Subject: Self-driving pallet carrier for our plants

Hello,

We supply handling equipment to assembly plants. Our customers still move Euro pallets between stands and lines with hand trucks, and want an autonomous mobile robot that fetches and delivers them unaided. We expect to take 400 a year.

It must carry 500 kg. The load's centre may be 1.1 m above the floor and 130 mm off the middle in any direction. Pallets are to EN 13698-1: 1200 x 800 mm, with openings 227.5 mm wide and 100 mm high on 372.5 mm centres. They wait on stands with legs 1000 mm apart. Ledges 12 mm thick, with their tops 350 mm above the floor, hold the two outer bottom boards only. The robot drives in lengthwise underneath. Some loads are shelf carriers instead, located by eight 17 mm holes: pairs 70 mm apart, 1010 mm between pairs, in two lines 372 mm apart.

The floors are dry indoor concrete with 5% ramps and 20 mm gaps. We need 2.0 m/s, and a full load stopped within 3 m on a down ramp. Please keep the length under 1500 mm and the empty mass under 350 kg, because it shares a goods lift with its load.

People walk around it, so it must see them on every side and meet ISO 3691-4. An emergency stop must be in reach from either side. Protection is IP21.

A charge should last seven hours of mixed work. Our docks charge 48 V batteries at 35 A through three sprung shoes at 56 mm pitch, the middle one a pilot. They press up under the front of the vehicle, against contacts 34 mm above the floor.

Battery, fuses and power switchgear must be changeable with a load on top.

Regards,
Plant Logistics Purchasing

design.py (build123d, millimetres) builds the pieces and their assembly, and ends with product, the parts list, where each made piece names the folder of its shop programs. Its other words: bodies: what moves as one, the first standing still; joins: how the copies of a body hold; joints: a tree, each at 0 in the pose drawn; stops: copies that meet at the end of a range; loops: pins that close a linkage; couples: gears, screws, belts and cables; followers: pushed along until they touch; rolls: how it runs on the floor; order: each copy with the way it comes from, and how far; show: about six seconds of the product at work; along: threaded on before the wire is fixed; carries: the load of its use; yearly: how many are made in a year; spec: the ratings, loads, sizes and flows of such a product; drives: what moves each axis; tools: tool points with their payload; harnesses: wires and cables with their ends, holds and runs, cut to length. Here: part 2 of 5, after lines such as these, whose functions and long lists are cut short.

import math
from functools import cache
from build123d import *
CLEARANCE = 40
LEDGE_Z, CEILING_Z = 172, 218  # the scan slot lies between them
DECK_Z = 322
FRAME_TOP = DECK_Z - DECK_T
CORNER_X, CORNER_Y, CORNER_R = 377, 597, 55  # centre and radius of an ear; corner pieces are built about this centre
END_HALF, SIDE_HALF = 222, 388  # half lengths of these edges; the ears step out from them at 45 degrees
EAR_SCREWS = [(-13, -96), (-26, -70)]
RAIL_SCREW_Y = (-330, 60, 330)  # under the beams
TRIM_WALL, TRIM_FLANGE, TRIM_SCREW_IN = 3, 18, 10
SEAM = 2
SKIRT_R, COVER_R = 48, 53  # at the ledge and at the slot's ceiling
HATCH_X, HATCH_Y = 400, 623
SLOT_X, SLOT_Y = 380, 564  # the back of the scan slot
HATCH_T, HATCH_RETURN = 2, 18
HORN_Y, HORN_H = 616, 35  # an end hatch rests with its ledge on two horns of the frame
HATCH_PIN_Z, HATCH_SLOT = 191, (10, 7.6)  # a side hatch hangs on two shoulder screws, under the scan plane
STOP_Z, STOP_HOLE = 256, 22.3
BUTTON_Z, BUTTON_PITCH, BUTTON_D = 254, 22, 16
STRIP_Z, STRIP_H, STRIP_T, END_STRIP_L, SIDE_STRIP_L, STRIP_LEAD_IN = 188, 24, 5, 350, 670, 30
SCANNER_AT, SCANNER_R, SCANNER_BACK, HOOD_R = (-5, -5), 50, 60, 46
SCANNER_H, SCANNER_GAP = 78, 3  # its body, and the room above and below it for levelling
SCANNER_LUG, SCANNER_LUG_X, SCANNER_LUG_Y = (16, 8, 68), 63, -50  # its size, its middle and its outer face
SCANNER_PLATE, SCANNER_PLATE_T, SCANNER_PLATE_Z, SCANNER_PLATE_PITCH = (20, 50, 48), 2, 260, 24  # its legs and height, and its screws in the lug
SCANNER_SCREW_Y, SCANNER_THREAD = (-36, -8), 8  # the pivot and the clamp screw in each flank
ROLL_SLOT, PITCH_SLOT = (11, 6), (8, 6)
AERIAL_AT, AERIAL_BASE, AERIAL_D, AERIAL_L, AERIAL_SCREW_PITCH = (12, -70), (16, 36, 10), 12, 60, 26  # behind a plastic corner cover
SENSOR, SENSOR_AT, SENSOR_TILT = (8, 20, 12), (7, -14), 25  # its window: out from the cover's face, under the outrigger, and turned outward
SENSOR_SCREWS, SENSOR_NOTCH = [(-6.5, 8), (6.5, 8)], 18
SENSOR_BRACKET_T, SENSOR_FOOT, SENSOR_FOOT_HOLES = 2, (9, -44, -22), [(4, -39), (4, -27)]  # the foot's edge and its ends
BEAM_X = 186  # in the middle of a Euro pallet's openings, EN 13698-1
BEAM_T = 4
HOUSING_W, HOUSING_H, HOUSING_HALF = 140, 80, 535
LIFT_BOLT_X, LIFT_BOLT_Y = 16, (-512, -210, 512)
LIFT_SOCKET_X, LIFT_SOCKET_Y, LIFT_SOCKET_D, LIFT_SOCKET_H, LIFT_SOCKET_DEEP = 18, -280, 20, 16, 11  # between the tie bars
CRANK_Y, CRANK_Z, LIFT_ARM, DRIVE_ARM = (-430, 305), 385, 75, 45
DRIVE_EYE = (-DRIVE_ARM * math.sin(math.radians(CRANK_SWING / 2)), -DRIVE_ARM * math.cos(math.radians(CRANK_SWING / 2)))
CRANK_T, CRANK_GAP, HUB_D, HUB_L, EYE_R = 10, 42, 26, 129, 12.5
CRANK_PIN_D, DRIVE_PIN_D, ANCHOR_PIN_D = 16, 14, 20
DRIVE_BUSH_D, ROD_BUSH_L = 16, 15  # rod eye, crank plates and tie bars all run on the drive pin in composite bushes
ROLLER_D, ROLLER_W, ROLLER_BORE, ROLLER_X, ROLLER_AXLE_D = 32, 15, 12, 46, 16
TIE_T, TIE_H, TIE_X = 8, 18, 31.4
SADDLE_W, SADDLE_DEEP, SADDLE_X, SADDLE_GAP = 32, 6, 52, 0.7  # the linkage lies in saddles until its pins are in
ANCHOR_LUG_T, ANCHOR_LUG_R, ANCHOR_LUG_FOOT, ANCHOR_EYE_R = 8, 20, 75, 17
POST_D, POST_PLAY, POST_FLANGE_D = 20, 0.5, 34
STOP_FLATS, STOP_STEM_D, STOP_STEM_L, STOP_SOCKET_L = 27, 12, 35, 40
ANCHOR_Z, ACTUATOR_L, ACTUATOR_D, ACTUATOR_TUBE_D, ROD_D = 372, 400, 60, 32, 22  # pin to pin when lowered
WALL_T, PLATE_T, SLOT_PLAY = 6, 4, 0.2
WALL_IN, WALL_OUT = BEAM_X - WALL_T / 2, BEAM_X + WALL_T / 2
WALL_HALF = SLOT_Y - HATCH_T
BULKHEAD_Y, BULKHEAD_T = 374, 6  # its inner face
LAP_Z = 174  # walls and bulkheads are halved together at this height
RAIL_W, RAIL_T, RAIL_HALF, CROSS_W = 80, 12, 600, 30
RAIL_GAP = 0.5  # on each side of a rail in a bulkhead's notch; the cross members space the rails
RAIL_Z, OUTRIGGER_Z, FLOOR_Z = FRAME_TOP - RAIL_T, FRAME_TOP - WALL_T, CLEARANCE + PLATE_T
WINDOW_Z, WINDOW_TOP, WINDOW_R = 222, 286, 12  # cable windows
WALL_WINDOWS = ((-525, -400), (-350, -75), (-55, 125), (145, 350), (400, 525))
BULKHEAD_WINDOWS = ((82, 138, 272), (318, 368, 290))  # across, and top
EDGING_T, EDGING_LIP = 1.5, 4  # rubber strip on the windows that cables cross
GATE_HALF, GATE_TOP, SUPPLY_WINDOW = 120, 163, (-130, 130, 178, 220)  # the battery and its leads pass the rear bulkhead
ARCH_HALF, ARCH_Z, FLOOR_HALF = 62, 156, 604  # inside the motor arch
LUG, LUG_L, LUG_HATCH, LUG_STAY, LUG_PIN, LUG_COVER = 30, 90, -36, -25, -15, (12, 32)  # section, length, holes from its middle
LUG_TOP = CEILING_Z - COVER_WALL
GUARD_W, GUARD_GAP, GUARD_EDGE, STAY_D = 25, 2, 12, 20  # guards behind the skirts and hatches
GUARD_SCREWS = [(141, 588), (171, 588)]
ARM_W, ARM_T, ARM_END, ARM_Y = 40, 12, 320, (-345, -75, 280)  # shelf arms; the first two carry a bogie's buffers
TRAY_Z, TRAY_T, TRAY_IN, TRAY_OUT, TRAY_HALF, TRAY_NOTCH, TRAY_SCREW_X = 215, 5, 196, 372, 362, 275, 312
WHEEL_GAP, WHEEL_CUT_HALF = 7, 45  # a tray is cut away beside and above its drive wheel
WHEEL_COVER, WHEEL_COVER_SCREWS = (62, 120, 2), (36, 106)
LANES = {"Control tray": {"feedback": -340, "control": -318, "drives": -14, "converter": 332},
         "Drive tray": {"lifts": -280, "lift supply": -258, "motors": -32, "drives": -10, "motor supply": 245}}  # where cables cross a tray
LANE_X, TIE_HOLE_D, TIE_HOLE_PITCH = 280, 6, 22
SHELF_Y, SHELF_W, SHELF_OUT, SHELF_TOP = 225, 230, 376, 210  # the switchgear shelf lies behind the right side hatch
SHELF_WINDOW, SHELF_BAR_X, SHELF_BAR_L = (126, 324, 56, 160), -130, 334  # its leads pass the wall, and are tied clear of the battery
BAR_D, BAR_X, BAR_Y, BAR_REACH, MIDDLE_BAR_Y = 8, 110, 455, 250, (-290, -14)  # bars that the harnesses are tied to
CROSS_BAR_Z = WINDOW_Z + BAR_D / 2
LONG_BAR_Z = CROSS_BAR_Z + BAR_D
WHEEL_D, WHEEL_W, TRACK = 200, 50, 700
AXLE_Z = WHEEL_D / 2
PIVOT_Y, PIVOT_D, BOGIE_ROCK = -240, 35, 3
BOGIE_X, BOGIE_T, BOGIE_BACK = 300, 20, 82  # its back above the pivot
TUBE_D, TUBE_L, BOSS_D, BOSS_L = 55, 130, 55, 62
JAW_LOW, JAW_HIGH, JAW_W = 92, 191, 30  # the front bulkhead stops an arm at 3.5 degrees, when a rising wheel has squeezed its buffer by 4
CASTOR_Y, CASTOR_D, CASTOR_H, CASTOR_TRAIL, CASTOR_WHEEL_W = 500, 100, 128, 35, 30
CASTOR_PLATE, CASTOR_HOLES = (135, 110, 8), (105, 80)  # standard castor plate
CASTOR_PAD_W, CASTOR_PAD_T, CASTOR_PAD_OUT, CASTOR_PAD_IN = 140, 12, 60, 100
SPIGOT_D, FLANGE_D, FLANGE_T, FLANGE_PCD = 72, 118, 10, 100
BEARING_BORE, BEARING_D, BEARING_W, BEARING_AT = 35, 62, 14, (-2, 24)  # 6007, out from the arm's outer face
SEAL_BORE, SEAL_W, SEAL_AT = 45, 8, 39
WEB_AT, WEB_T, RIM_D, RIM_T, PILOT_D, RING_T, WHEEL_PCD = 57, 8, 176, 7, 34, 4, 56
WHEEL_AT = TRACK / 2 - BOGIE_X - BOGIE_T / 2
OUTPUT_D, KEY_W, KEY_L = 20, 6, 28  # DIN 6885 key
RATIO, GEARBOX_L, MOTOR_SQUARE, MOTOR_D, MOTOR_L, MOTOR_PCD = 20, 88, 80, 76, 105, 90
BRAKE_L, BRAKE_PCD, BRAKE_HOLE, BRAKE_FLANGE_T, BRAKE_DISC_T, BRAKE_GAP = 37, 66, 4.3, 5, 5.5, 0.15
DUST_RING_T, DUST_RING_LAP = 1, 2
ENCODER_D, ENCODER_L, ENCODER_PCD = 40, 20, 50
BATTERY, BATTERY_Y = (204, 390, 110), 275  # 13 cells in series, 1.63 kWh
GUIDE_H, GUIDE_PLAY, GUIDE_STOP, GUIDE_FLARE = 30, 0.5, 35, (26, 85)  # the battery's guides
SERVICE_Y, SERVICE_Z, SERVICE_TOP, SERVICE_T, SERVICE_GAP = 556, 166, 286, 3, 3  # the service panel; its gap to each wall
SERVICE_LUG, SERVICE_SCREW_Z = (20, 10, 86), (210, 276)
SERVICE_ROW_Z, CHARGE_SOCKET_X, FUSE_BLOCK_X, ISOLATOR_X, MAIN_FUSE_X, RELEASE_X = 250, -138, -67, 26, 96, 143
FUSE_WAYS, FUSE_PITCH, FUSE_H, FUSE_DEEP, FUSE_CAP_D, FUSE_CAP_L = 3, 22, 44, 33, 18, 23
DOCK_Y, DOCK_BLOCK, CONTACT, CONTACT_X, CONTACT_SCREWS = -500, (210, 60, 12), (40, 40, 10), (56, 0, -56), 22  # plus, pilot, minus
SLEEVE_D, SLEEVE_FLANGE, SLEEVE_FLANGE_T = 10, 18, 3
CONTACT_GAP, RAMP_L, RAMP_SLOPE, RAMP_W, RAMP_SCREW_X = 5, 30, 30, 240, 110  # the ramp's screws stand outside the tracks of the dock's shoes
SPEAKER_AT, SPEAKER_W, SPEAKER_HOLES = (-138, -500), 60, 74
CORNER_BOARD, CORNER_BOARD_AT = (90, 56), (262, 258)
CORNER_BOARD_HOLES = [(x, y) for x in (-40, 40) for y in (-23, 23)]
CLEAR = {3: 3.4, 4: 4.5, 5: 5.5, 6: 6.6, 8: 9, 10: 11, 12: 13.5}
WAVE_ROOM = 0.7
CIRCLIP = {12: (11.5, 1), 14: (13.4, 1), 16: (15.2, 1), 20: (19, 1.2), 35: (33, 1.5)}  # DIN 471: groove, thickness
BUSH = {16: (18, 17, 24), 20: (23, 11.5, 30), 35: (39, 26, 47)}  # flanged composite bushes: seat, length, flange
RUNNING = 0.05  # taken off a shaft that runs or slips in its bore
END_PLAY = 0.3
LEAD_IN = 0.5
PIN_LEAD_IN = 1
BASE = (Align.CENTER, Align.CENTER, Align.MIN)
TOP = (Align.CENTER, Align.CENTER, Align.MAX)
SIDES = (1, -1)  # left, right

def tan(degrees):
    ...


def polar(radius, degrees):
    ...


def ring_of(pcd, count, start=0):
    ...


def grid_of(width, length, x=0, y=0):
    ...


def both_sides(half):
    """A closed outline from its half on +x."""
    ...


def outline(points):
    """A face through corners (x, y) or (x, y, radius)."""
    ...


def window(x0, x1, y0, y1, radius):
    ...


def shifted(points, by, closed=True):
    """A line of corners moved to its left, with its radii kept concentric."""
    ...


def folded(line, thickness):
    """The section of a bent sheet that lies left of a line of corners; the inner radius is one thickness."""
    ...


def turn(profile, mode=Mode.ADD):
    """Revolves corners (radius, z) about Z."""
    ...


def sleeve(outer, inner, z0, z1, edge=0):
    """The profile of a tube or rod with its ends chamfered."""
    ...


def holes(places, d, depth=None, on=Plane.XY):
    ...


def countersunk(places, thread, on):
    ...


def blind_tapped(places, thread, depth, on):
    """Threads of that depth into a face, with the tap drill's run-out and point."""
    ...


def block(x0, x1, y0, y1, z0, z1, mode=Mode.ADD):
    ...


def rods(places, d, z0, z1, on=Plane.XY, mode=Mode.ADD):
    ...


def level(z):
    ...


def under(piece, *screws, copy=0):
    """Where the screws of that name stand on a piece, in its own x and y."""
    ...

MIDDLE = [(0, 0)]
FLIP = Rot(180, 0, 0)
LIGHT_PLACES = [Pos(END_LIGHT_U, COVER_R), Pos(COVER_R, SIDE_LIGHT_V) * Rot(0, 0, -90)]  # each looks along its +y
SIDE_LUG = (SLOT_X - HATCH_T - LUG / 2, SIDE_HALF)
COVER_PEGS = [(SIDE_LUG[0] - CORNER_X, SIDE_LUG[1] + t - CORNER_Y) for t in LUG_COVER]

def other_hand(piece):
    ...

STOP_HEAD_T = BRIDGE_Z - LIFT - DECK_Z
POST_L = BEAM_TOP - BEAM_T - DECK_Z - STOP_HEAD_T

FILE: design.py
def make_guide_post():
    """Its flange is welded under the cap, and takes the moment when the robot brakes with its load raised."""
    r, flange, seat, bore, socket = (POST_D - POST_PLAY) / 2, POST_FLANGE_D / 2, POST_L - BEAM_T, STOP_STEM_D / 2, STOP_SOCKET_L
    with BuildPart() as post:
        turn([(bore, 0), (r - 1.5, 0), (r, 3), (r, seat), (flange, seat), (flange, POST_L - LEAD_IN), (flange - LEAD_IN, POST_L), (CLEAR[6] / 2, POST_L),
              (CLEAR[6] / 2, socket + (bore - CLEAR[6] / 2) * tan(31)), (bore, socket)])
    return post.part


def make_post_stop():
    """A screw draws it into the post's foot. Its head stands on the deck when the beam is down, and meets the bridge when it is up."""
    r, flat = (STOP_STEM_D - SLOT_PLAY) / 2, STOP_FLATS / 2
    top = STOP_HEAD_T + STOP_STEM_L
    with BuildPart() as stop:
        with BuildSketch():
            RegularPolygon(flat, 6, major_radius=False)
        extrude(amount=top)
        turn([(0, 0), (flat - LEAD_IN, 0), (flat + 2.5, 1.5), (flat + 2.5, STOP_HEAD_T), (r, STOP_HEAD_T), (r, top - 3), (r - 1.5, top), (0, top)], Mode.INTERSECT)
        blind_tapped(MIDDLE, 6, 15, level(top))
    return stop.part


def saddle(radius, axis_z, middle=0):
    """It stands on the housing's floor, just clear of a hub or an eye."""
    axis = axis_z - DECK_Z - BEAM_T
    with BuildPart() as seat:
        block(middle - SADDLE_W / 2, middle + SADDLE_W / 2, 0, axis - radius - SADDLE_GAP + SADDLE_DEEP, -BEAM_T / 2, BEAM_T / 2)
        holes([(0, axis)], 2 * (radius + SADDLE_GAP))
    return seat.part


def make_crank_saddle():
    return saddle(HUB_D / 2, CRANK_Z)


def make_anchor_saddle():
    return saddle(ANCHOR_EYE_R, ANCHOR_Z, -SADDLE_W / 2)


def make_crank_plate():
    with BuildPart() as plate:
        with BuildSketch():
            Circle(HUB_D / 2 + 4)
            for (x, y), r in (((LIFT_ARM, 0), EYE_R), (DRIVE_EYE, EYE_R)):
                reach, way = math.hypot(x, y), math.degrees(math.atan2(y, x))
                lean = math.degrees(math.acos((HUB_D / 2 + 4 - r) / reach))
                root, eye = [[polar(radius, way + side * lean) for side in (-1, 1)] for radius in (HUB_D / 2 + 4, r)]
                Polygon(root[0], *[(x + u, y + v) for u, v in eye], root[1], align=None)
                with Locations((x, y)):
                    Circle(r)
        extrude(amount=CRANK_T)
        holes(MIDDLE, HUB_D + SLOT_PLAY)
        holes([(LIFT_ARM, 0)], ROLLER_AXLE_D + SLOT_PLAY)
        holes([DRIVE_EYE], DRIVE_BUSH_D)
    return plate.part


def make_crank_hub():
    with BuildPart() as hub:
        turn(sleeve(HUB_D, BUSH[CRANK_PIN_D][0], -HUB_L / 2, HUB_L / 2, LEAD_IN))
    return hub.part


def clipped_end(d, clip_at):
    """The end of a pin from a circlip's groove on, DIN 471."""
    r, (groove, thick) = (d - RUNNING) / 2, CIRCLIP[d]
    end = clip_at + thick + 1.4 + PIN_LEAD_IN
    return [(r, clip_at), (groove / 2, clip_at), (groove / 2, clip_at + thick + 0.1), (r, clip_at + thick + 0.1), (r, end - PIN_LEAD_IN), (r - PIN_LEAD_IN, end), (0, end)]


def double_ended(half):
    with BuildPart() as pin:
        turn([(r, -z) for r, z in reversed(half)] + half)
    return pin.part


WALL_CLIP, TIE_CLIP, ROLLER_CLIP = HOUSING_W / 2 + 0.5, TIE_X + TIE_T + END_PLAY, ROLLER_X + ROLLER_W


def make_crank_pin():
    return double_ended(clipped_end(CRANK_PIN_D, WALL_CLIP))


def make_anchor_pin():
    return double_ended(clipped_end(ANCHOR_PIN_D, WALL_CLIP))


def make_drive_pin():
    return double_ended(clipped_end(DRIVE_PIN_D, TIE_CLIP))


def make_roller_axle():
    return double_ended([(ROLLER_AXLE_D / 2, ROLLER_X), ((ROLLER_BORE - RUNNING) / 2, ROLLER_X), *clipped_end(ROLLER_BORE, ROLLER_CLIP)])


EYE_W = CRANK_GAP - 1


def make_anchor_lug():
    """Drawn about the anchor pin. Two of them form the fork for the actuator's rear eye."""
    floor, r = DECK_Z + BEAM_T - ANCHOR_Z, ANCHOR_LUG_R
    with BuildPart() as lug:
        extrude(outline([(-ANCHOR_LUG_FOOT, floor), (r, floor), (r, r, r - 2), (-r / 2, r, r - 2), (-ANCHOR_LUG_FOOT, floor + 8)]), ANCHOR_LUG_T)
        holes(MIDDLE, ANCHOR_PIN_D)
    return lug.part


def make_tie_bar():
    span = CRANK_Y[1] - CRANK_Y[0]
    with BuildPart() as bar:
        with BuildSketch() as plan:
            Rectangle(span, TIE_H)
            with GridLocations(span, 0, 2, 1):
                Circle(EYE_R)
            fillet(plan.vertices().filter_by(lambda v: abs(abs(v.Y) - TIE_H / 2) < 0.01), 20)
        extrude(amount=TIE_T)
        holes([(side * span / 2, 0) for side in SIDES], DRIVE_BUSH_D)
    return bar.part


def make_roller_race():
    with BuildPart() as race:
        turn([(ROLLER_BORE / 2, 0), (11.5, 0), (11.5, 1.5), (9, 1.5), (9, ROLLER_W - 1.5), (11.5, ROLLER_W - 1.5), (11.5, ROLLER_W), (ROLLER_BORE / 2, ROLLER_W)])
    return race.part


def make_roller_ring():
    with BuildPart() as ring:
        turn([(11.7, 0.5), (ROLLER_D / 2, 0.5, 0.6), (ROLLER_D / 2, ROLLER_W - 0.5, 0.6), (11.7, ROLLER_W - 0.5), (11.7, ROLLER_W - 1.6), (9.03, ROLLER_W - 1.6), (9.03, 1.6), (11.7, 1.6)])
    return ring.part


def make_actuator_motor():
    """The rear eye, the brake and the motor of the in-line actuator; the anchor pin lies along x."""
    with BuildPart() as motor:
        turn(sleeve(ACTUATOR_D, 0, 25, 140, 2))
        extrude(Plane.YZ * outline(both_sides([(ANCHOR_EYE_R, -ANCHOR_EYE_R, ANCHOR_EYE_R - 0.2), (ANCHOR_EYE_R, 25)])), EYE_W / 2, both=True)
        holes(MIDDLE, ANCHOR_PIN_D + 0.1, on=Plane.YZ)
    return motor.part


def make_actuator_tube():
    """The planetary stage, the thrust bearing, the guide tube and the ball screw in it."""
    with BuildPart() as tube:
        turn([(0, 140), (ACTUATOR_D / 2, 140), (ACTUATOR_D / 2, 195), (ACTUATOR_TUBE_D / 2, 205), (ACTUATOR_TUBE_D / 2, ACTUATOR_L - 36),
              (ROD_D / 2 + 0.05, ACTUATOR_L - 36), (ROD_D / 2 + 0.05, ACTUATOR_L - 70), (14.05, ACTUATOR_L - 70), (14.05, 215), (7, 215), (7, ACTUATOR_L - 45), (0, ACTUATOR_L - 45)])
    return tube.part


def make_actuator_rod():
    with BuildPart() as rod:
        turn([(7.05, 250), (14, 250), (14, 285), (ROD_D / 2, 285), (ROD_D / 2, ACTUATOR_L - 12), (0, ACTUATOR_L - 12), (0, ACTUATOR_L - 40), (7.05, ACTUATOR_L - 40)])
        eye = [(-EYE_R, ACTUATOR_L - 16), (EYE_R, ACTUATOR_L - 16), (EYE_R, ACTUATOR_L + EYE_R, 12), (-EYE_R, ACTUATOR_L + EYE_R, 12)]
        extrude(Plane.YZ * outline(eye), EYE_W / 2, both=True)
        holes([(0, ACTUATOR_L)], DRIVE_BUSH_D, on=Plane.YZ)
    return rod.part


# ======== Frame, all of it

def make_side_wall():
    """Drawn in the robot's y and z. The bulkheads drop into its two slots."""
    lug_low, slot, rest = LUG_TOP - LUG, SLOT_PLAY / 2, LEDGE_Z - HATCH_T - SLOT_PLAY
    horn = [(WALL_HALF, rest - HORN_H), (HORN_Y, rest - 10, 3), (HORN_Y, rest, 3), (WALL_HALF, rest)]
    half = [(ARCH_HALF, ARCH_Z, PLATE_T), (ARCH_HALF, CLEARANCE), (WALL_HALF, CLEARANCE, 5), *horn, (WALL_HALF, lug_low), (WALL_HALF - LUG, lug_low),
            (WALL_HALF - LUG, LUG_TOP + SLOT_PLAY), (WALL_HALF, LUG_TOP + SLOT_PLAY), (WALL_HALF, RAIL_Z), (BULKHEAD_Y + BULKHEAD_T + slot, RAIL_Z),
            (BULKHEAD_Y + BULKHEAD_T + slot, LAP_Z), (BULKHEAD_Y - slot, LAP_Z), (BULKHEAD_Y - slot, RAIL_Z)]
    with BuildPart() as wall:
        extrude(outline(both_sides(half)), WALL_T)
        for y0, y1 in WALL_WINDOWS:
            extrude(window(y0, y1, CROSS_BAR_Z if abs(y0) > BULKHEAD_Y else WINDOW_Z, WINDOW_TOP, WINDOW_R), WALL_T, mode=Mode.SUBTRACT)
        holes([(end * BAR_Y, CROSS_BAR_Z) for end in SIDES], BAR_D + SLOT_PLAY)
        extrude(window(-190, -100, 75, 150, 20), WALL_T, mode=Mode.SUBTRACT)
        extrude(window(*SHELF_WINDOW, WINDOW_R), WALL_T, mode=Mode.SUBTRACT)
        holes([(PIVOT_Y, AXLE_Z)], BOSS_D - 5 + SLOT_PLAY)
    return wall.part


WING_X = SLOT_X - HATCH_T


def bulkhead(wing):
    """Drawn in the robot's x and z: it stands on the floor between the walls, and its wings carry the side lugs."""
    slot, edge = SLOT_PLAY / 2, WING_X
    half = [(WALL_IN - slot, FLOOR_Z), (WALL_IN - slot, LAP_Z), (WALL_OUT + slot, LAP_Z), (WALL_OUT + slot, wing[0][1]), *wing, (edge - LUG, LUG_TOP), (edge, LUG_TOP),
            (edge, OUTRIGGER_Z), (BEAM_X + RAIL_W / 2 + RAIL_GAP, OUTRIGGER_Z), (BEAM_X + RAIL_W / 2 + RAIL_GAP, RAIL_Z), (BEAM_X - RAIL_W / 2 - RAIL_GAP, RAIL_Z),
            (BEAM_X - RAIL_W / 2 - RAIL_GAP, FRAME_TOP)]
    with BuildPart(mode=Mode.PRIVATE) as plate:
        extrude(outline(both_sides(half)), BULKHEAD_T)
        for side in SIDES:
            for x0, x1, z1 in BULKHEAD_WINDOWS:
                extrude(window(side * x0, side * x1, LONG_BAR_Z, z1, WINDOW_R), BULKHEAD_T, mode=Mode.SUBTRACT)
        holes([(side * BAR_X, LONG_BAR_Z) for side in SIDES], BAR_D + SLOT_PLAY)
        holes([(side * CORNER_BOARD_AT[0] + x, CORNER_BOARD_AT[1] + z) for side in SIDES for x, z in CORNER_BOARD_HOLES], 3)
    return plate.part


def make_front_bulkhead():
    """Each bogie arm rocks between the jaws of a wing."""
    root, tip = BOGIE_X - JAW_W / 2, BOGIE_X + JAW_W / 2
    with BuildPart() as plate:
        add(bulkhead([(tip, JAW_LOW - JAW_W, 15), (tip, JAW_LOW), (root, JAW_LOW, 4), (root, JAW_HIGH, 4), (WING_X - LUG, JAW_HIGH)]))
        holes(under("Front bulkhead", "Front unit screw"), 4)
    return plate.part


def make_rear_bulkhead():
    notch_low = LUG_TOP - LUG - SLOT_PLAY
    with BuildPart() as plate:
        add(bulkhead([(WING_X, CASTOR_H), (WING_X, notch_low), (WING_X - LUG, notch_low)]))
        extrude(window(-GATE_HALF, GATE_HALF, 0, GATE_TOP, WINDOW_R), BULKHEAD_T, mode=Mode.SUBTRACT)
        extrude(window(*SUPPLY_WINDOW, WINDOW_R), BULKHEAD_T, mode=Mode.SUBTRACT)
    return plate.part


def make_floor():
    arch = [(-ARCH_HALF, CLEARANCE), (-ARCH_HALF, ARCH_Z), (ARCH_HALF, ARCH_Z), (ARCH_HALF, CLEARANCE)]
    with BuildPart() as floor:
        extrude(Plane.YZ * folded([(-FLOOR_HALF, CLEARANCE), *arch, (FLOOR_HALF, CLEARANCE)], PLATE_T), WALL_IN, both=True)
        for side in SIDES:
            extrude(Plane.XZ * window(side * 25, side * 165, AXLE_Z - 34, AXLE_Z + 34, 12), 2 * ARCH_HALF, mode=Mode.SUBTRACT)  # for the motors' cables
        with BuildSketch(Plane((0, DOCK_Y, 0))):
            RectangleRounded(2 * (DOCK_HALF + CONTACT_GAP), CONTACT[1] + 2 * CONTACT_GAP, CONTACT_GAP)
        extrude(amount=FLOOR_Z, mode=Mode.SUBTRACT)
        holes([(SPEAKER_AT[0] + x, SPEAKER_AT[1] + y) for x, y in MIDDLE + ring_of(32, 6)], 10)
        holes(under("Floor", "Bracket screw", "Speaker screw", "Dock screw", "Ramp screw"), 4)
        holes(under("Floor", "Battery screw"), 5)
        countersunk(under("Floor", "Guard screw"), 5, Plane(FLIP).offset(-CLEARANCE))
    return floor.part


def make_deck_rail():
    with BuildPart() as rail:
        Box(RAIL_W, 2 * RAIL_HALF, RAIL_T, align=BASE)
        holes([(side * LIFT_BOLT_X, y) for side in SIDES for y in LIFT_BOLT_Y], 12)
        holes([(LIFT_BOLT_X, y) for y in RAIL_SCREW_Y], 6)
        holes([(side * LIFT_SOCKET_X, LIFT_SOCKET_Y) for side in SIDES], LIFT_SOCKET_D)
    return rail.part


def make_cross_member():
    with BuildPart() as bar:
        Box(2 * BEAM_X - RAIL_W, CROSS_W, RAIL_T, align=BASE)
        holes(MIDDLE, 6)
    return bar.part


SENSOR_PLACE = Pos(0, *SENSOR_AT) * Rot(SENSOR_TILT, 0, 0)
SCANNER_PLACE = Pos(*SCANNER_AT) * Rot(0, 0, -45)
SCANNER_TOP = OUTRIGGER_Z - SCANNER_GAP
SCANNER_HOLES = [(y, SCANNER_PLATE_Z - SCANNER_TOP) for y in SCANNER_SCREW_Y]
SCANNER_LUG_Z = [SCANNER_PLATE_Z + end * SCANNER_PLATE_PITCH / 2 for end in SIDES]
AERIAL_HOLES = [(0, side * AERIAL_SCREW_PITCH / 2) for side in SIDES]


@cache
def outrigger(hand):
    """It runs round under an ear of the deck, from the deck rail to the bulkhead's wing."""
    r = CORNER_R - TRIM_FLANGE - 4
    u0, v0, u1 = BEAM_X + RAIL_W / 2 - CORNER_X, BULKHEAD_Y - 4 - CORNER_Y, SLOT_X - HATCH_T - CORNER_X
    plan = [(u0, -24), (-95, -24, 20), (-34, -92, 20), (-34, v0, 3), (u1, v0, 3), (u1, v0 + 14), (r, v0 + 14 + r - u1, 10), (r, r, r), (u0 + 24, r, 10), (u0, r - 24)]
    with BuildPart(mode=Mode.PRIVATE) as plate:
        extrude(outline(plan), WALL_T)
        holes(EAR_SCREWS, 6)
        holes(COVER_PEGS, 13)  # the driver reaches the cover's pegs through these
        for place in LIGHT_PLACES:
            holes([(hand * x, y) for x, y in SENSOR_FOOT_HOLES], 3, on=Plane(place))
    return plate.part


def make_bumper_outrigger():
    with BuildPart() as plate:
        add(outrigger(1))
        holes(AERIAL_HOLES, 3, on=Plane((*AERIAL_AT, 0)))
    return plate.part


def make_scanner_outrigger():
    return other_hand(outrigger(-1))


def make_scanner_lug():
    """It hangs from the outrigger's underside, z = 0."""
    with BuildPart() as lug:
        Box(*SCANNER_LUG, align=TOP)
        holes([(0, z - OUTRIGGER_Z) for z in SCANNER_LUG_Z], 5, on=Plane.XZ)
    return lug.part


def make_scanner_plate():
    """An angle on each flank of a scanner. The slots on the lug set height and roll; the scanner pitches about its rear screws, and the front ones clamp it."""
    width, length, height = SCANNER_PLATE
    pivot, clamp = [y - SCANNER_LUG_Y for y in SCANNER_SCREW_Y]
    with BuildPart() as plate:
        extrude(folded([(0, length), (0, 0), (width, 0)], SCANNER_PLATE_T), height / 2, both=True)
        with BuildSketch(Plane.XZ):
            with Locations((SCANNER_LUG_X - SCANNER_R, 0)), GridLocations(0, SCANNER_PLATE_PITCH, 1, 2):
                SlotOverall(*ROLL_SLOT, rotation=90)
        extrude(amount=-SCANNER_PLATE_T, mode=Mode.SUBTRACT)
        holes([(pivot, 0)], CLEAR[5], on=Plane.YZ)
        with BuildSketch(Plane.YZ):
            with Locations((clamp, 0)):
                SlotOverall(*PITCH_SLOT, rotation=90)
        extrude(amount=SCANNER_PLATE_T, mode=Mode.SUBTRACT)
    return plate.part


def make_sensor_bracket():
    """Its foot lies under an outrigger, z = 0; its blade holds a proximity sensor aslant in the hollow of the bumper."""
    t, (edge, back, front) = SENSOR_BRACKET_T, SENSOR_FOOT
    face, neck, low, nose = -SENSOR[0] / 2 - t, -3 * t, SENSOR_AT[1] - 1, SENSOR_AT[0] + 7
    blade = [(back, neck), (back, low, 2), (SENSOR_AT[0], low, 2), (nose, neck - t, 2), (nose, 0, 3), (SENSOR_AT[0], 0, 2), (-SENSOR_AT[0], neck)]
    with BuildPart() as bracket:
        extrude(Plane.YZ.offset(face) * outline(blade), t)
        extrude(Plane.XZ.offset(-front) * folded([(edge, 0), (face, 0), (face, neck)], t), front - back)
        holes(SENSOR_FOOT_HOLES, CLEAR[3])
        holes(SENSOR_SCREWS, 3, on=Plane(SENSOR_PLACE * Plane.YZ.location))
    return bracket.part


STAY_AT = (SIDE_LUG[0], SIDE_LUG[1] + LUG_STAY)
STAY_L = LUG_TOP - LUG - FLOOR_Z - WALL_T


def make_corner_guard():
    """It runs round a castor from the floor to a stay, and takes knocks on the skirt and on the ends of two hatches."""
    r = SKIRT_R - GUARD_GAP
    x0, y0, x1, y1 = HATCH_X - HATCH_T - GUARD_GAP, HATCH_Y - HATCH_T - GUARD_GAP, CORNER_X + r, CORNER_Y + r
    side_seam, end_seam = SIDE_HALF + SEAM, END_HALF + SEAM
    (foot_x, foot_y), (tab_x, tab_y) = [(x - GUARD_EDGE, y - GUARD_EDGE) for x, y in (STAY_AT, GUARD_SCREWS[0])]
    bow = [(x0, side_seam), (x1, side_seam + x1 - x0, 5), (x1, y1, r), (end_seam + y1 - y0, y1, 5), (end_seam, y0)]
    side, corner, end = shifted(bow, GUARD_W, closed=False)[1:4]
    plan = [(foot_x, foot_y, 8), (x0, foot_y, 5), *bow, (tab_x, y0, 5), (tab_x, tab_y, 8), (end[0] + tab_y - end[1], tab_y), end, corner, side, (foot_x, side[1] + foot_x - side[0])]
    with BuildPart() as guard:
        extrude(outline(plan), WALL_T)
        holes(GUARD_SCREWS, 5)
        holes([STAY_AT], CLEAR[6] + 0.4)
    return guard.part


def make_guard_stay():
    with BuildPart() as stay:
        turn(sleeve(STAY_D, 0, 0, STAY_L, LEAD_IN))
        for end in (level(STAY_L), Plane(FLIP)):
            blind_tapped(MIDDLE, 6, 14, end)
    return stay.part


def edging(x0, x1, z0, z1):
    """A rubber channel pushed onto the edge of a window, all round."""
    rim = lambda by: window(x0 - by, x1 + by, z0 - by, z1 + by, WINDOW_R + by)
    with BuildPart() as strip:
        extrude(rim(0), WALL_T)
        for z in (-EDGING_T, WALL_T):
            extrude(Pos(0, 0, z) * rim(EDGING_LIP), EDGING_T)
        extrude(rim(-EDGING_T), 2 * WALL_T, both=True, mode=Mode.SUBTRACT)
    return strip.part


def make_wall_edging(k):
    return edging(*WALL_WINDOWS[k], WINDOW_Z, WINDOW_TOP)


def make_bar_edging():
    """Its ends stop on either side of the cable bar."""
    x0, x1, top = BULKHEAD_WINDOWS[0]
    with BuildPart() as strip:
        add(edging(x0 - BAR_X, x1 - BAR_X, LONG_BAR_Z, top))
        block(-BAR_D, BAR_D, LONG_BAR_Z - BAR_D, LONG_BAR_Z + BAR_D, -WALL_T, 2 * WALL_T, Mode.SUBTRACT)
    return strip.part


def make_wing_edging():
    x0, x1, top = BULKHEAD_WINDOWS[1]
    return edging(x0, x1, LONG_BAR_Z, top)


def make_supply_edging():
    return edging(*SUPPLY_WINDOW)


def make_shelf_edging():
    return edging(*SHELF_WINDOW)


def make_cover_lug():
    with BuildPart() as lug:
        Box(LUG_L, LUG, LUG)
        blind_tapped([(x, 0) for x in LUG_COVER], 4, 12, level(LUG / 2))
        for side in SIDES:
            blind_tapped(MIDDLE, 3, 9, Plane((LUG_PIN, side * LUG / 2, HATCH_PIN_Z - LUG_TOP + LUG / 2), z_dir=(0, side, 0)))
        holes([(LUG_STAY, 0)], CLEAR[6])
        holes([(LUG_HATCH, 0)], 6, on=Plane.XZ)
    return lug.part


def make_shelf_arm():
    with BuildPart() as arm:
        block(0, ARM_END - WALL_OUT, -ARM_W / 2, ARM_W / 2, -ARM_T, 0)
        holes([(TRAY_SCREW_X - WALL_OUT, 0)], 6)
        holes([(BOGIE_X - WALL_OUT, 0)], 8)
    return arm.part


def make_rear_castor_pad():
    with BuildPart() as pad:
        x0, x1, y0 = WALL_OUT - BOGIE_X, CASTOR_PAD_W / 2, BULKHEAD_Y + BULKHEAD_T - CASTOR_Y
        extrude(outline([(x0 + 8, y0), (x1, y0), (x1, CASTOR_PAD_OUT, 15), (x0, CASTOR_PAD_OUT), (x0, y0 + 8)]), CASTOR_PAD_T)
        holes(grid_of(*CASTOR_HOLES), 10)
    return pad.part


def make_gusset():
    with BuildPart() as gusset:
        extrude(outline([(8, 0), (130, 0), (130, 8), (8, 66), (0, 66), (0, 8)]), WALL_T)
    return gusset.part


BOSS_OUT = BOGIE_X - TUBE_L / 2 - (BUSH[PIVOT_D][0] - PIVOT_D) / 2 - END_PLAY - WALL_OUT
SET_SCREW_AT = 24


def make_pivot_boss():
    """Its shoulder lies on the wall's outer face, z = 0."""
    r, b, z0 = BOSS_D / 2, PIVOT_D / 2, BOSS_OUT - BOSS_L
    with BuildPart() as boss:
        turn([(b + 1, z0), (r - 3.5, z0), (r - 2.5, z0 + 1), (r - 2.5, 0), (r, 0), (r, BOSS_OUT - 1), (r - 1, BOSS_OUT), (b + 1, BOSS_OUT), (b, BOSS_OUT - 1), (b, z0 + 1)])
        rods([(0, SET_SCREW_AT)], 8, 0, BOSS_D, Plane.XZ, Mode.SUBTRACT)
    return boss.part


def make_switchgear_shelf():
    """A trough on the wall's outer face, x = 0, open to the side hatch. Its ends keep off what the wheels throw up, and the drive tray roofs it."""
    with BuildPart() as shelf:
        extrude(Plane.YZ * folded(both_sides([(-SHELF_W / 2, SHELF_TOP - CLEARANCE), (-SHELF_W / 2, 0)]), PLATE_T), WALL_OUT - SHELF_OUT)
        holes(under("Switchgear shelf", "Switchgear screw"), 4)
    return shelf.part


BATTERY_SCREWS = [(side * 70, BATTERY[1] / 2 + 14) for side in SIDES]


def make_battery_guide():
    """A strip on its edge, drawn about the battery's middle: a flared mouth, a side and an end stop. The battery slides on the floor."""
    x, y = BATTERY[0] / 2 + GUIDE_PLAY, BATTERY[1] / 2
    with BuildPart() as guide:
        extrude(folded([(x + GUIDE_FLARE[0], y + GUIDE_FLARE[1]), (x, y), (x, -y), (x - GUIDE_STOP, -y)], PLATE_T), GUIDE_H / 2, both=True)
    return guide.part


def cable_bar(length):
    with BuildPart() as bar:
        Cylinder(BAR_D / 2, length)
    return bar.part


def make_long_cable_bar():
    return cable_bar(2 * (BULKHEAD_Y + BULKHEAD_T + 5))


def make_cross_cable_bar():
    return cable_bar(2 * BAR_REACH)


def make_middle_cable_bar():
    return cable_bar(2 * (BAR_X + BAR_D))


def make_side_cable_bar():
    return cable_bar(2 * BULKHEAD_Y)


def make_shelf_cable_bar():
    return cable_bar(SHELF_BAR_L)


WHEEL_COVER_X = TRAY_OUT - WHEEL_COVER[0] / 2


def tray(name, side, threads):
    """A side tray, drawn as on the robot's left. One corner is cut away for the light strip's lead; cable ties pass through the small holes."""
    beside_wheel = (TRACK - WHEEL_W) / 2 - WHEEL_GAP
    wheel_cut = [(TRAY_OUT, -WHEEL_CUT_HALF, 3), (beside_wheel, -WHEEL_CUT_HALF, 5), (beside_wheel, WHEEL_CUT_HALF, 5), (TRAY_OUT, WHEEL_CUT_HALF, 3)]
    plan = [(TRAY_IN, -TRAY_HALF, 5), (TRAY_OUT - 25, -TRAY_HALF, 5), (TRAY_OUT, 25 - TRAY_HALF, 5), *wheel_cut, (TRAY_OUT, TRAY_NOTCH, 5), (ARM_END, TRAY_NOTCH, 8),
            (ARM_END, TRAY_HALF, 5), (TRAY_IN, TRAY_HALF, 5)]
    tie_holes = sorted({side * y + end * TIE_HOLE_PITCH / 2 for y in LANES[name].values() for end in SIDES})
    with BuildPart() as sheet:
        extrude(outline(plan), TRAY_T)
        holes([(TRAY_SCREW_X, side * y) for y in ARM_Y], CLEAR[6])
        holes([(LANE_X, y) for y in tie_holes], TIE_HOLE_D)
        holes(grid_of(*WHEEL_COVER_SCREWS, x=WHEEL_COVER_X), 4)
        for d, screws in threads.items():
            holes(under(name, screws), d)
    return sheet.part


def make_control_tray():
    return tray("Control tray", 1, {4: "Control unit screw", 3: "Power board standoff"})


def make_drive_tray():
    return tray("Drive tray", -1, {4: "Drive unit screw"})

def make_wheel_cover():
    """It lies on a tray, over the cut-out, between the tyre and the cables."""
    with BuildPart() as cover:
        with BuildSketch():
            RectangleRounded(*WHEEL_COVER[:2], 5)
        extrude(amount=WHEEL_COVER[2])
        holes(grid_of(*WHEEL_COVER_SCREWS), CLEAR[4])
    return cover.part


SERVICE_SCREW_X = WALL_IN - SERVICE_LUG[0] / 2


def make_service_lug():
    """Its top is z = 0."""
    with BuildPart() as lug:
        Box(*SERVICE_LUG, align=TOP)
        holes([(0, z - SERVICE_TOP) for z in SERVICE_SCREW_Z], 5, on=Plane.XZ)
    return lug.part


def make_service_panel():
    """Drawn in the robot's x and z, with its back on z = 0. It stands between the operator and the live terminals."""
    half = WALL_IN - SERVICE_GAP
    fuses = [(FUSE_BLOCK_X + x, FUSE_CAP_D + 0.5) for x, _ in fuse_row(FUSE_WAYS)] + [(MAIN_FUSE_X, FUSE_CAP_D + 0.5)]
    with BuildPart() as panel:
        extrude(window(-half, half, SERVICE_Z, SERVICE_TOP, 5), -SERVICE_T)
        for x, d in ((ISOLATOR_X, STOP_HOLE), (CHARGE_SOCKET_X, 32.3), (RELEASE_X, BUTTON_D + 0.2), *fuses):
            holes([(x, SERVICE_ROW_Z)], d)
        holes([(STRIP_LEAD_IN - END_STRIP_L / 2, STRIP_Z)], 13)
        holes(under("Service panel", "Service panel screw"), CLEAR[5])
        holes(under("Service panel", "Fuse holder screw"), CLEAR[4])
    return panel.part


DOCK_SCREWS = [(side * (DOCK_BLOCK[0] / 2 - 10), 0) for side in SIDES]
CONTACT_HOLES = [(0, side * CONTACT_SCREWS / 2) for side in SIDES]
DOCK_HALF, RAMP_T = CONTACT_X[0] + CONTACT[0] / 2, CONTACT[2] - PLATE_T
RAMP_SCREWS = [(side * RAMP_SCREW_X, 13) for side in SIDES]
SLEEVE_L = DOCK_BLOCK[2] + WAVE_ROOM + SLEEVE_FLANGE_T


def make_dock_block():
    with BuildPart() as insulator:
        Box(*DOCK_BLOCK, align=BASE)
        holes(DOCK_SCREWS, CLEAR[4])
        holes([(x, y) for x in CONTACT_X for _, y in CONTACT_HOLES], SLEEVE_D + SLOT_PLAY)
    return insulator.part


def make_dock_contact():
    """It stands proud of the floor, so that the dock's shoes pass under hatch and floor without touching them."""
    with BuildPart() as contact:
        Box(*CONTACT, align=BASE)
        countersunk(CONTACT_HOLES, 5, level(CONTACT[2]))
    return contact.part


def make_contact_sleeve():
    """It leads the current from a contact's back, z = 0, to the ring, so that the screw clamps metal only. A wave washer under its flange holds the contact to the block."""
    r, bore, flange, seat = SLEEVE_D / 2, CLEAR[5] / 2, SLEEVE_FLANGE / 2, SLEEVE_L - SLEEVE_FLANGE_T
    with BuildPart() as bush:
        turn([(bore, 0), (r - LEAD_IN, 0), (r, LEAD_IN), (r, seat), (flange, seat), (flange, SLEEVE_L - LEAD_IN), (flange - LEAD_IN, SLEEVE_L), (bore, SLEEVE_L)])
    return bush.part


def make_dock_ramp():
    """The insulating run-in ahead of the contacts; it lies with z = 0 on the floor's underside."""
    with BuildPart() as ramp:
        extrude(Plane.YZ * outline([(0, 0), (RAMP_L, 0), (RAMP_L - RAMP_T / tan(RAMP_SLOPE), RAMP_T), (0, RAMP_T)]), RAMP_W / 2, both=True)
        countersunk(RAMP_SCREWS, 4, level(RAMP_T))
    return ramp.part


# ======== Bogies, drives and castors, all of it

CASTOR_REACH = CASTOR_Y + PIVOT_Y


def make_bogie_arm():
    """Drawn about the pivot in the robot's y and z: the drive at one end, the castor's pad under the other."""
    r, pad, heel = FLANGE_D / 2 + 1, CASTOR_H + CASTOR_PAD_T - AXLE_Z, CASTOR_PAD_IN - CASTOR_REACH
    plan = [(-PIVOT_Y + r, BOGIE_BACK, 50), (heel - 20, BOGIE_BACK, 30), (-CASTOR_REACH - 8, pad + 10, 5), (-CASTOR_REACH - 8, pad), (heel, pad),
            (heel, pad - 25, 8), (-60, -42, 60), (60, -42, 60), (110, -r, 60), (-PIVOT_Y + r, -r, r)]
    with BuildPart() as arm:
        extrude(outline(plan), BOGIE_T)
        holes(MIDDLE, TUBE_D + SLOT_PLAY)
        holes([(-PIVOT_Y, 0)], SPIGOT_D)
        holes([(x - PIVOT_Y, y) for x, y in ring_of(FLANGE_PCD, 8)], 8)
    return arm.part


def make_pivot_tube():
    with BuildPart() as tube:
        turn(sleeve(TUBE_D, BUSH[PIVOT_D][0], -TUBE_L / 2, TUBE_L / 2, 1))
    return tube.part


def make_front_castor_pad():
    with BuildPart() as pad:
        half = CASTOR_PAD_W / 2
        extrude(outline(both_sides([(half, -CASTOR_PAD_OUT, 15), (half, CASTOR_PAD_OUT, 15), (25, CASTOR_PAD_IN, 10)])), CASTOR_PAD_T)
        holes(grid_of(*CASTOR_HOLES), 10)
    return pad.part


SHAFT_HALF = BOGIE_X + TUBE_L / 2 + (BUSH[PIVOT_D][0] - PIVOT_D) / 2 + END_PLAY
END_CAP_T = 6


def make_pivot_shaft():
    with BuildPart() as shaft:
        turn(sleeve(PIVOT_D - RUNNING, 0, -SHAFT_HALF, SHAFT_HALF, 1))
        for end in (Plane.XY, Plane(FLIP)):
            blind_tapped(MIDDLE, 10, 22, end.offset(SHAFT_HALF))
    return shaft.part


def make_pivot_cap():
    with BuildPart() as cap:
        turn(sleeve(BUSH[PIVOT_D][2] + 1, CLEAR[10], 0, END_CAP_T, LEAD_IN))
    return cap.part


BEARING_SEAT_D = BEARING_D + 0.015  # H7: the outer rings stand still under their load
JOURNAL_D = BEARING_BORE + 0.01  # k5


def make_bearing_housing():
    """Its flange lies on the arm's outer face, z = 0, as do the other pieces of the drive."""
    s, b, f, end = (SPIGOT_D - RUNNING) / 2, BEARING_SEAT_D / 2, FLANGE_D / 2, SEAL_AT + SEAL_W
    inner, outer = BEARING_AT[0] + BEARING_W, BEARING_AT[1]
    with BuildPart() as housing:
        turn([(b + 1, -6), (s - 1, -6), (s, -5), (s, 0), (f - 1, 0), (f, 1), (f, FLANGE_T - 1), (f - 1, FLANGE_T), (b + 9, FLANGE_T), (b + 9, end - 1), (b + 8, end),
              (b + 1, end), (b, end - 1), (b, outer), (b - 3, outer), (b - 3, inner), (b, inner), (b, -5)])
        holes(ring_of(FLANGE_PCD, 4, 45), CLEAR[8])
    return housing.part


AXLE_END, KEYWAY_END, KEYWAY_TO = -7, 33, OUTPUT_D / 2 + 2.8


def make_wheel_axle(grinding_stock=0):
    j, p, shoulder, (groove, clip) = (JOURNAL_D + grinding_stock) / 2, (PILOT_D - RUNNING) / 2, BEARING_AT[1] + BEARING_W, CIRCLIP[BEARING_BORE]
    clip_at, end, f = BEARING_AT[0], WEB_AT + WEB_T + RING_T, SPIGOT_D / 2 + 1
    with BuildPart() as axle:
        turn([(OUTPUT_D / 2 + LEAD_IN, AXLE_END), (j - 1, AXLE_END), (j, AXLE_END + 1), (j, clip_at - clip - 0.1), (groove / 2, clip_at - clip - 0.1), (groove / 2, clip_at), (j, clip_at),
              (j, shoulder), (SEAL_BORE / 2 - 1, shoulder), (SEAL_BORE / 2, shoulder + 2), (SEAL_BORE / 2, WEB_AT - 8), (f - LEAD_IN, WEB_AT - 8), (f, WEB_AT - 8 + LEAD_IN),
              (f, WEB_AT - LEAD_IN), (f - LEAD_IN, WEB_AT), (p, WEB_AT), (p, end - 1), (p - 1, end), (13.5, end), (13.5, KEYWAY_END), (OUTPUT_D / 2, KEYWAY_END),
              (OUTPUT_D / 2, AXLE_END + LEAD_IN)])
        block(0, KEYWAY_TO, -KEY_W / 2, KEY_W / 2, AXLE_END, KEYWAY_END, Mode.SUBTRACT)
        holes(ring_of(WHEEL_PCD, 6), 8)
    return axle.part


def make_wheel_hub():
    r, z0, z1, b = RIM_D / 2, WHEEL_AT - WHEEL_W / 2, WHEEL_AT + WHEEL_W / 2, PILOT_D / 2
    with BuildPart() as hub:
        turn([(r - RIM_T + 1, z0), (r, z0), (r, z1), (b + LEAD_IN, z1), (b, z1 - LEAD_IN), (b, WEB_AT + 1), (b + 1, WEB_AT), (r - RIM_T, WEB_AT, 5), (r - RIM_T, z0 + 1)])
        holes(ring_of(WHEEL_PCD, 6), CLEAR[8])
    return hub.part


def make_wheel_tread():
    z0, z1 = WHEEL_AT - WHEEL_W / 2, WHEEL_AT + WHEEL_W / 2
    with BuildPart() as tread:
        turn([(RIM_D / 2, z0), (WHEEL_D / 2 - 0.4, z0, 4), (WHEEL_D / 2, WHEEL_AT), (WHEEL_D / 2 - 0.4, z1, 4), (RIM_D / 2, z1)])
    return tread.part


def make_wheel_ring():
    with BuildPart() as ring:
        turn(sleeve(SPIGOT_D + 6, PILOT_D + 0.5, 0, RING_T))
        holes(ring_of(WHEEL_PCD, 6), CLEAR[8])
    return ring.part


def make_bearing_outer():
    with BuildPart() as ring:
        turn([(27, 0), (BEARING_D / 2, 0, 1), (BEARING_D / 2, BEARING_W, 1), (27, BEARING_W), (27, BEARING_W - 0.6), (22.03, BEARING_W - 0.6), (22.03, 10.03), (24.03, 10.03),
              (24.03, 3.97), (22.03, 3.97), (22.03, 0.6), (27, 0.6)])
    return ring.part


def make_bearing_inner():
    with BuildPart() as ring:
        turn([(BEARING_BORE / 2, 0, 1), (22, 0), (22, 4), (24, 4), (24, 10), (22, 10), (22, BEARING_W), (BEARING_BORE / 2, BEARING_W, 1)])
    return ring.part


def make_shaft_seal():
    r, lip = BEARING_D / 2, SEAL_BORE / 2
    with BuildPart() as seal:
        turn([(r - 2, 0), (r, 0), (r, SEAL_W), (lip + 1, SEAL_W), (lip, 3.5), (lip, 2.5), (lip + 2.5, 1.5), (lip + 2.5, SEAL_W - 2), (r - 2, SEAL_W - 2)])
    return seal.part


def make_drive_key():
    with BuildPart() as key:
        with BuildSketch(Plane.YZ.offset(OUTPUT_D / 2 - 3.5)):
            with Locations((0, AXLE_END + 3 + KEY_L / 2)):
                SlotOverall(KEY_L, KEY_W, rotation=90)
        extrude(amount=KEY_W)
    return key.part


MOTOR_AT = -BOGIE_T - GEARBOX_L
BRAKE_AT = MOTOR_AT - MOTOR_L
FRICTION_AT = BRAKE_AT - BRAKE_FLANGE_T
ARMATURE_AT = FRICTION_AT - BRAKE_DISC_T - 2 * BRAKE_GAP
DUST_RING = (MOTOR_D, MOTOR_D - 2 * DUST_RING_T, ARMATURE_AT - DUST_RING_LAP, FRICTION_AT + DUST_RING_LAP)
ENCODER_AT = BRAKE_AT - BRAKE_L
REAR_SEAT, REAR_FLAT = 5.01, 4.5  # the hubs slip onto the motor's rear shaft, whose flat drives them
ENCODER_HUB_AT = ENCODER_AT - 6
CLAMP_SCREW, CLAMP_SEAT = (13, MOTOR_AT + 9), 6


def make_gearbox_housing():
    z, s = -BOGIE_T, (SPIGOT_D - RUNNING) / 2
    with BuildPart() as housing:
        turn([(0, z + 4), (s - LEAD_IN, z + 4), (s, z + 4 - LEAD_IN), (s, z), (FLANGE_D / 2, z), (FLANGE_D / 2, z - FLANGE_T), (MOTOR_SQUARE / 2 - 0.5, z - FLANGE_T),
              (MOTOR_SQUARE / 2 - 0.5, MOTOR_AT), (0, MOTOR_AT)])
        with BuildSketch(level(MOTOR_AT)):
            RectangleRounded(MOTOR_SQUARE, MOTOR_SQUARE, 8)
        extrude(amount=18)
        turn([(0, z + 4), (15.03, z + 4), (15.03, z - 17.9), (32, z - 17.9), (32, z - 62.1), (13.03, z - 62.1), (13.03, MOTOR_AT + 17), (25, MOTOR_AT + 17), (25, MOTOR_AT), (0, MOTOR_AT)], Mode.SUBTRACT)
        rods([CLAMP_SCREW], 9, 0, MOTOR_SQUARE, Plane.XZ, Mode.SUBTRACT)  # the key reaches the hub's screw through this
        holes(ring_of(FLANGE_PCD, 4), CLEAR[8])
        holes(ring_of(MOTOR_PCD, 4, 45), 5, 12, level(MOTOR_AT))
    return housing.part


def make_gearbox_carrier():
    z = -BOGIE_T
    with BuildPart() as carrier:
        turn([(0, z - 30), (30, z - 30), (30, z - 18), (15, z - 18), (15, z + 4.1), (19, z + 4.1), (19, z + 6), (OUTPUT_D / 2 - 0.01, z + 6), (OUTPUT_D / 2 - 0.01, 27), (OUTPUT_D / 2 - 1, 28), (0, 28)])
        rods(ring_of(39, 3), 24, z - 30, z - 54)
        add(make_drive_key(), mode=Mode.SUBTRACT)
    return carrier.part


def make_gearbox_sun():
    z = -BOGIE_T
    with BuildPart() as sun:
        turn([(0, z - 31), (7, z - 31), (7, z - 56), (20, z - 56), (20, z - 62), (13, z - 62), (13, MOTOR_AT + 15), (20, MOTOR_AT + 15), (20, MOTOR_AT + 3), (7, MOTOR_AT + 3),
              (7, z - 60), (0, z - 60)])
        block(0, 21, -0.75, 0.75, MOTOR_AT, MOTOR_AT + 25, Mode.SUBTRACT)
        for d, y0, y1 in ((4, -20, 0), (CLEAR[4], 0, CLAMP_SEAT), (8, CLAMP_SEAT, 20)):
            rods([CLAMP_SCREW], d, y0, y1, Plane.XZ, Mode.SUBTRACT)
    return sun.part


def make_motor_housing():
    with BuildPart() as housing:
        turn([(0, MOTOR_AT + 2.5), (24.98, MOTOR_AT + 2.5), (24.98, MOTOR_AT), (MOTOR_D / 2, MOTOR_AT), (MOTOR_D / 2, BRAKE_AT), (0, BRAKE_AT)])
        with BuildSketch(level(MOTOR_AT)):
            RectangleRounded(MOTOR_SQUARE, MOTOR_SQUARE, 8)
        extrude(amount=-8)
        block(-15, 15, -MOTOR_LEAD_OUT, -30, BRAKE_AT + 8, BRAKE_AT + 56)  # terminal box
        turn([(0, MOTOR_AT + 3), (7.03, MOTOR_AT + 3), (7.03, MOTOR_AT - 11.9), (34, MOTOR_AT - 11.9), (34, BRAKE_AT + 13.9), (5.03, BRAKE_AT + 13.9), (5.03, BRAKE_AT), (0, BRAKE_AT)], Mode.SUBTRACT)
        holes(ring_of(MOTOR_PCD, 4, 45), CLEAR[5], 8, level(MOTOR_AT))
        holes(ring_of(BRAKE_PCD, 3, 90), 4, 11, level(BRAKE_AT))
    return housing.part


MOTOR_LEAD_OUT = MOTOR_D / 2 + 8


def make_motor_stator():
    with BuildPart() as stator:
        turn(sleeve(68, 41, BRAKE_AT + 18, MOTOR_AT - 16, 4))
    return stator.part


def make_motor_rotor():
    with BuildPart() as rotor:
        turn([(0, MOTOR_AT + 26), (6.5, MOTOR_AT + 26), (7, MOTOR_AT + 25.5), (7, MOTOR_AT - 12), (10, MOTOR_AT - 12), (10, MOTOR_AT - 22), (20, MOTOR_AT - 22), (20, BRAKE_AT + 24),
              (10, BRAKE_AT + 24), (10, BRAKE_AT + 14), (5, BRAKE_AT + 14), (5, ENCODER_AT - 14), (0, ENCODER_AT - 14)])
        block(REAR_FLAT, 6, -6, 6, ENCODER_AT - 14, BRAKE_AT, Mode.SUBTRACT)
    return rotor.part


def make_brake_flange():
    """The brake's own steel friction face; it lies on the motor's aluminium end."""
    with BuildPart() as flange:
        turn(sleeve(MOTOR_D, 19, FRICTION_AT, BRAKE_AT))
        turn(sleeve(*DUST_RING), mode=Mode.SUBTRACT)
        holes(ring_of(BRAKE_PCD, 3, 90), BRAKE_HOLE, on=level(BRAKE_AT))
    return flange.part


def make_brake_body():
    """Coil body, armature plate and spacers of the spring-applied brake, drawn released."""
    with BuildPart() as body:
        turn(sleeve(MOTOR_D, 22, ENCODER_AT, ARMATURE_AT))
        turn(sleeve(*DUST_RING), mode=Mode.SUBTRACT)
        rods(ring_of(BRAKE_PCD, 3, 90), 7, ENCODER_AT, FRICTION_AT)
        holes(ring_of(BRAKE_PCD, 3, 90), BRAKE_HOLE, on=level(FRICTION_AT))
        holes(ring_of(ENCODER_PCD, 2), 3, 8, level(ENCODER_AT))
    return body.part


def make_brake_disc():
    face, back, hub = FRICTION_AT - BRAKE_GAP, ARMATURE_AT + BRAKE_GAP, FRICTION_AT - 14
    with BuildPart() as disc:
        turn([(REAR_SEAT, face), (28.5, face), (28.5, back), (9, back), (9, hub), (REAR_SEAT, hub)])
        block(REAR_FLAT + 0.01, 6, -4, 4, hub, face)
    return disc.part


def make_brake_dust_ring():
    """A rubber band that shuts the linings in; it lies flush between a shoulder of the flange and one of the coil body."""
    with BuildPart() as band:
        turn(sleeve(*DUST_RING))
    return band.part


def make_encoder_case():
    with BuildPart() as case:
        rods(MIDDLE, ENCODER_D, ENCODER_AT, ENCODER_AT - ENCODER_L)
        with BuildSketch(level(ENCODER_AT)):
            SlotCenterToCenter(ENCODER_PCD, 9)
        extrude(amount=-3)
        rods(MIDDLE, ENCODER_D - 6, ENCODER_AT, ENCODER_AT - ENCODER_L + 3, mode=Mode.SUBTRACT)
        holes(ring_of(ENCODER_PCD, 2), CLEAR[3], on=level(ENCODER_AT))
    return case.part


def make_encoder_disc():
    """Its D bore locks it to the shaft; the set screw only keeps it in place along it."""
    with BuildPart() as disc:
        turn([(REAR_SEAT, ENCODER_AT - 2), (8, ENCODER_AT - 2), (8, ENCODER_AT - 11), (16.5, ENCODER_AT - 11), (16.5, ENCODER_AT - 12), (REAR_SEAT, ENCODER_AT - 12)])
        block(REAR_FLAT + 0.01, 6, -4, 4, ENCODER_AT - 12, ENCODER_AT - 2)
        rods([(0, ENCODER_HUB_AT)], 3, 0, 10, Plane.YZ, Mode.SUBTRACT)
    return disc.part


def make_castor_plate():
    """The fixing plate with its race and king pin; the floor is z = 0."""
    low = CASTOR_H - CASTOR_PLATE[2]
    with BuildPart() as plate:
        with BuildSketch(level(low)):
            RectangleRounded(*CASTOR_PLATE[:2], 12)
        extrude(amount=CASTOR_PLATE[2])
        turn([(0, low), (42, low), (42, low - 6), (12, low - 6), (12, low - 12), (17, low - 12), (17, low - 15), (0, low - 15)])
        holes(grid_of(*CASTOR_HOLES), CLEAR[10])
    return plate.part


def make_castor_fork():
    """It trails toward +y."""
    top, r, inside = CASTOR_H - CASTOR_PLATE[2] - 6.03, CASTOR_D / 2, CASTOR_WHEEL_W + 5
    with BuildPart() as fork:
        turn([(12.03, top), (45, top), (45, top - 10), (17.5, top - 10), (17.5, top - 5.9), (12.03, top - 5.9)])
        leg = outline([(-18, top - 4), (-18, top - 14), (CASTOR_TRAIL - 12, r - 16, 12), (CASTOR_TRAIL + 20, r - 16, 14), (28, top - 4)])
        for x in (inside, -inside - 6):
            extrude(Plane.YZ.offset(x) * leg, 6)
        rods([(CASTOR_TRAIL, r)], 15, -inside - 7, inside + 7, Plane.YZ)
        rods([(CASTOR_TRAIL, r)], 22, -0.9, 0.9, Plane.YZ)
    return fork.part


def make_castor_centre():
    w = CASTOR_WHEEL_W / 2
    half = [(7.53, w + 1.9), (18, w + 1.9), (20, 3), (34, 3), (36, w), (CASTOR_D / 2 - 9, w)]
    with BuildPart() as centre:
        turn(half + [(r, -z) for r, z in reversed(half)])
    return centre.part
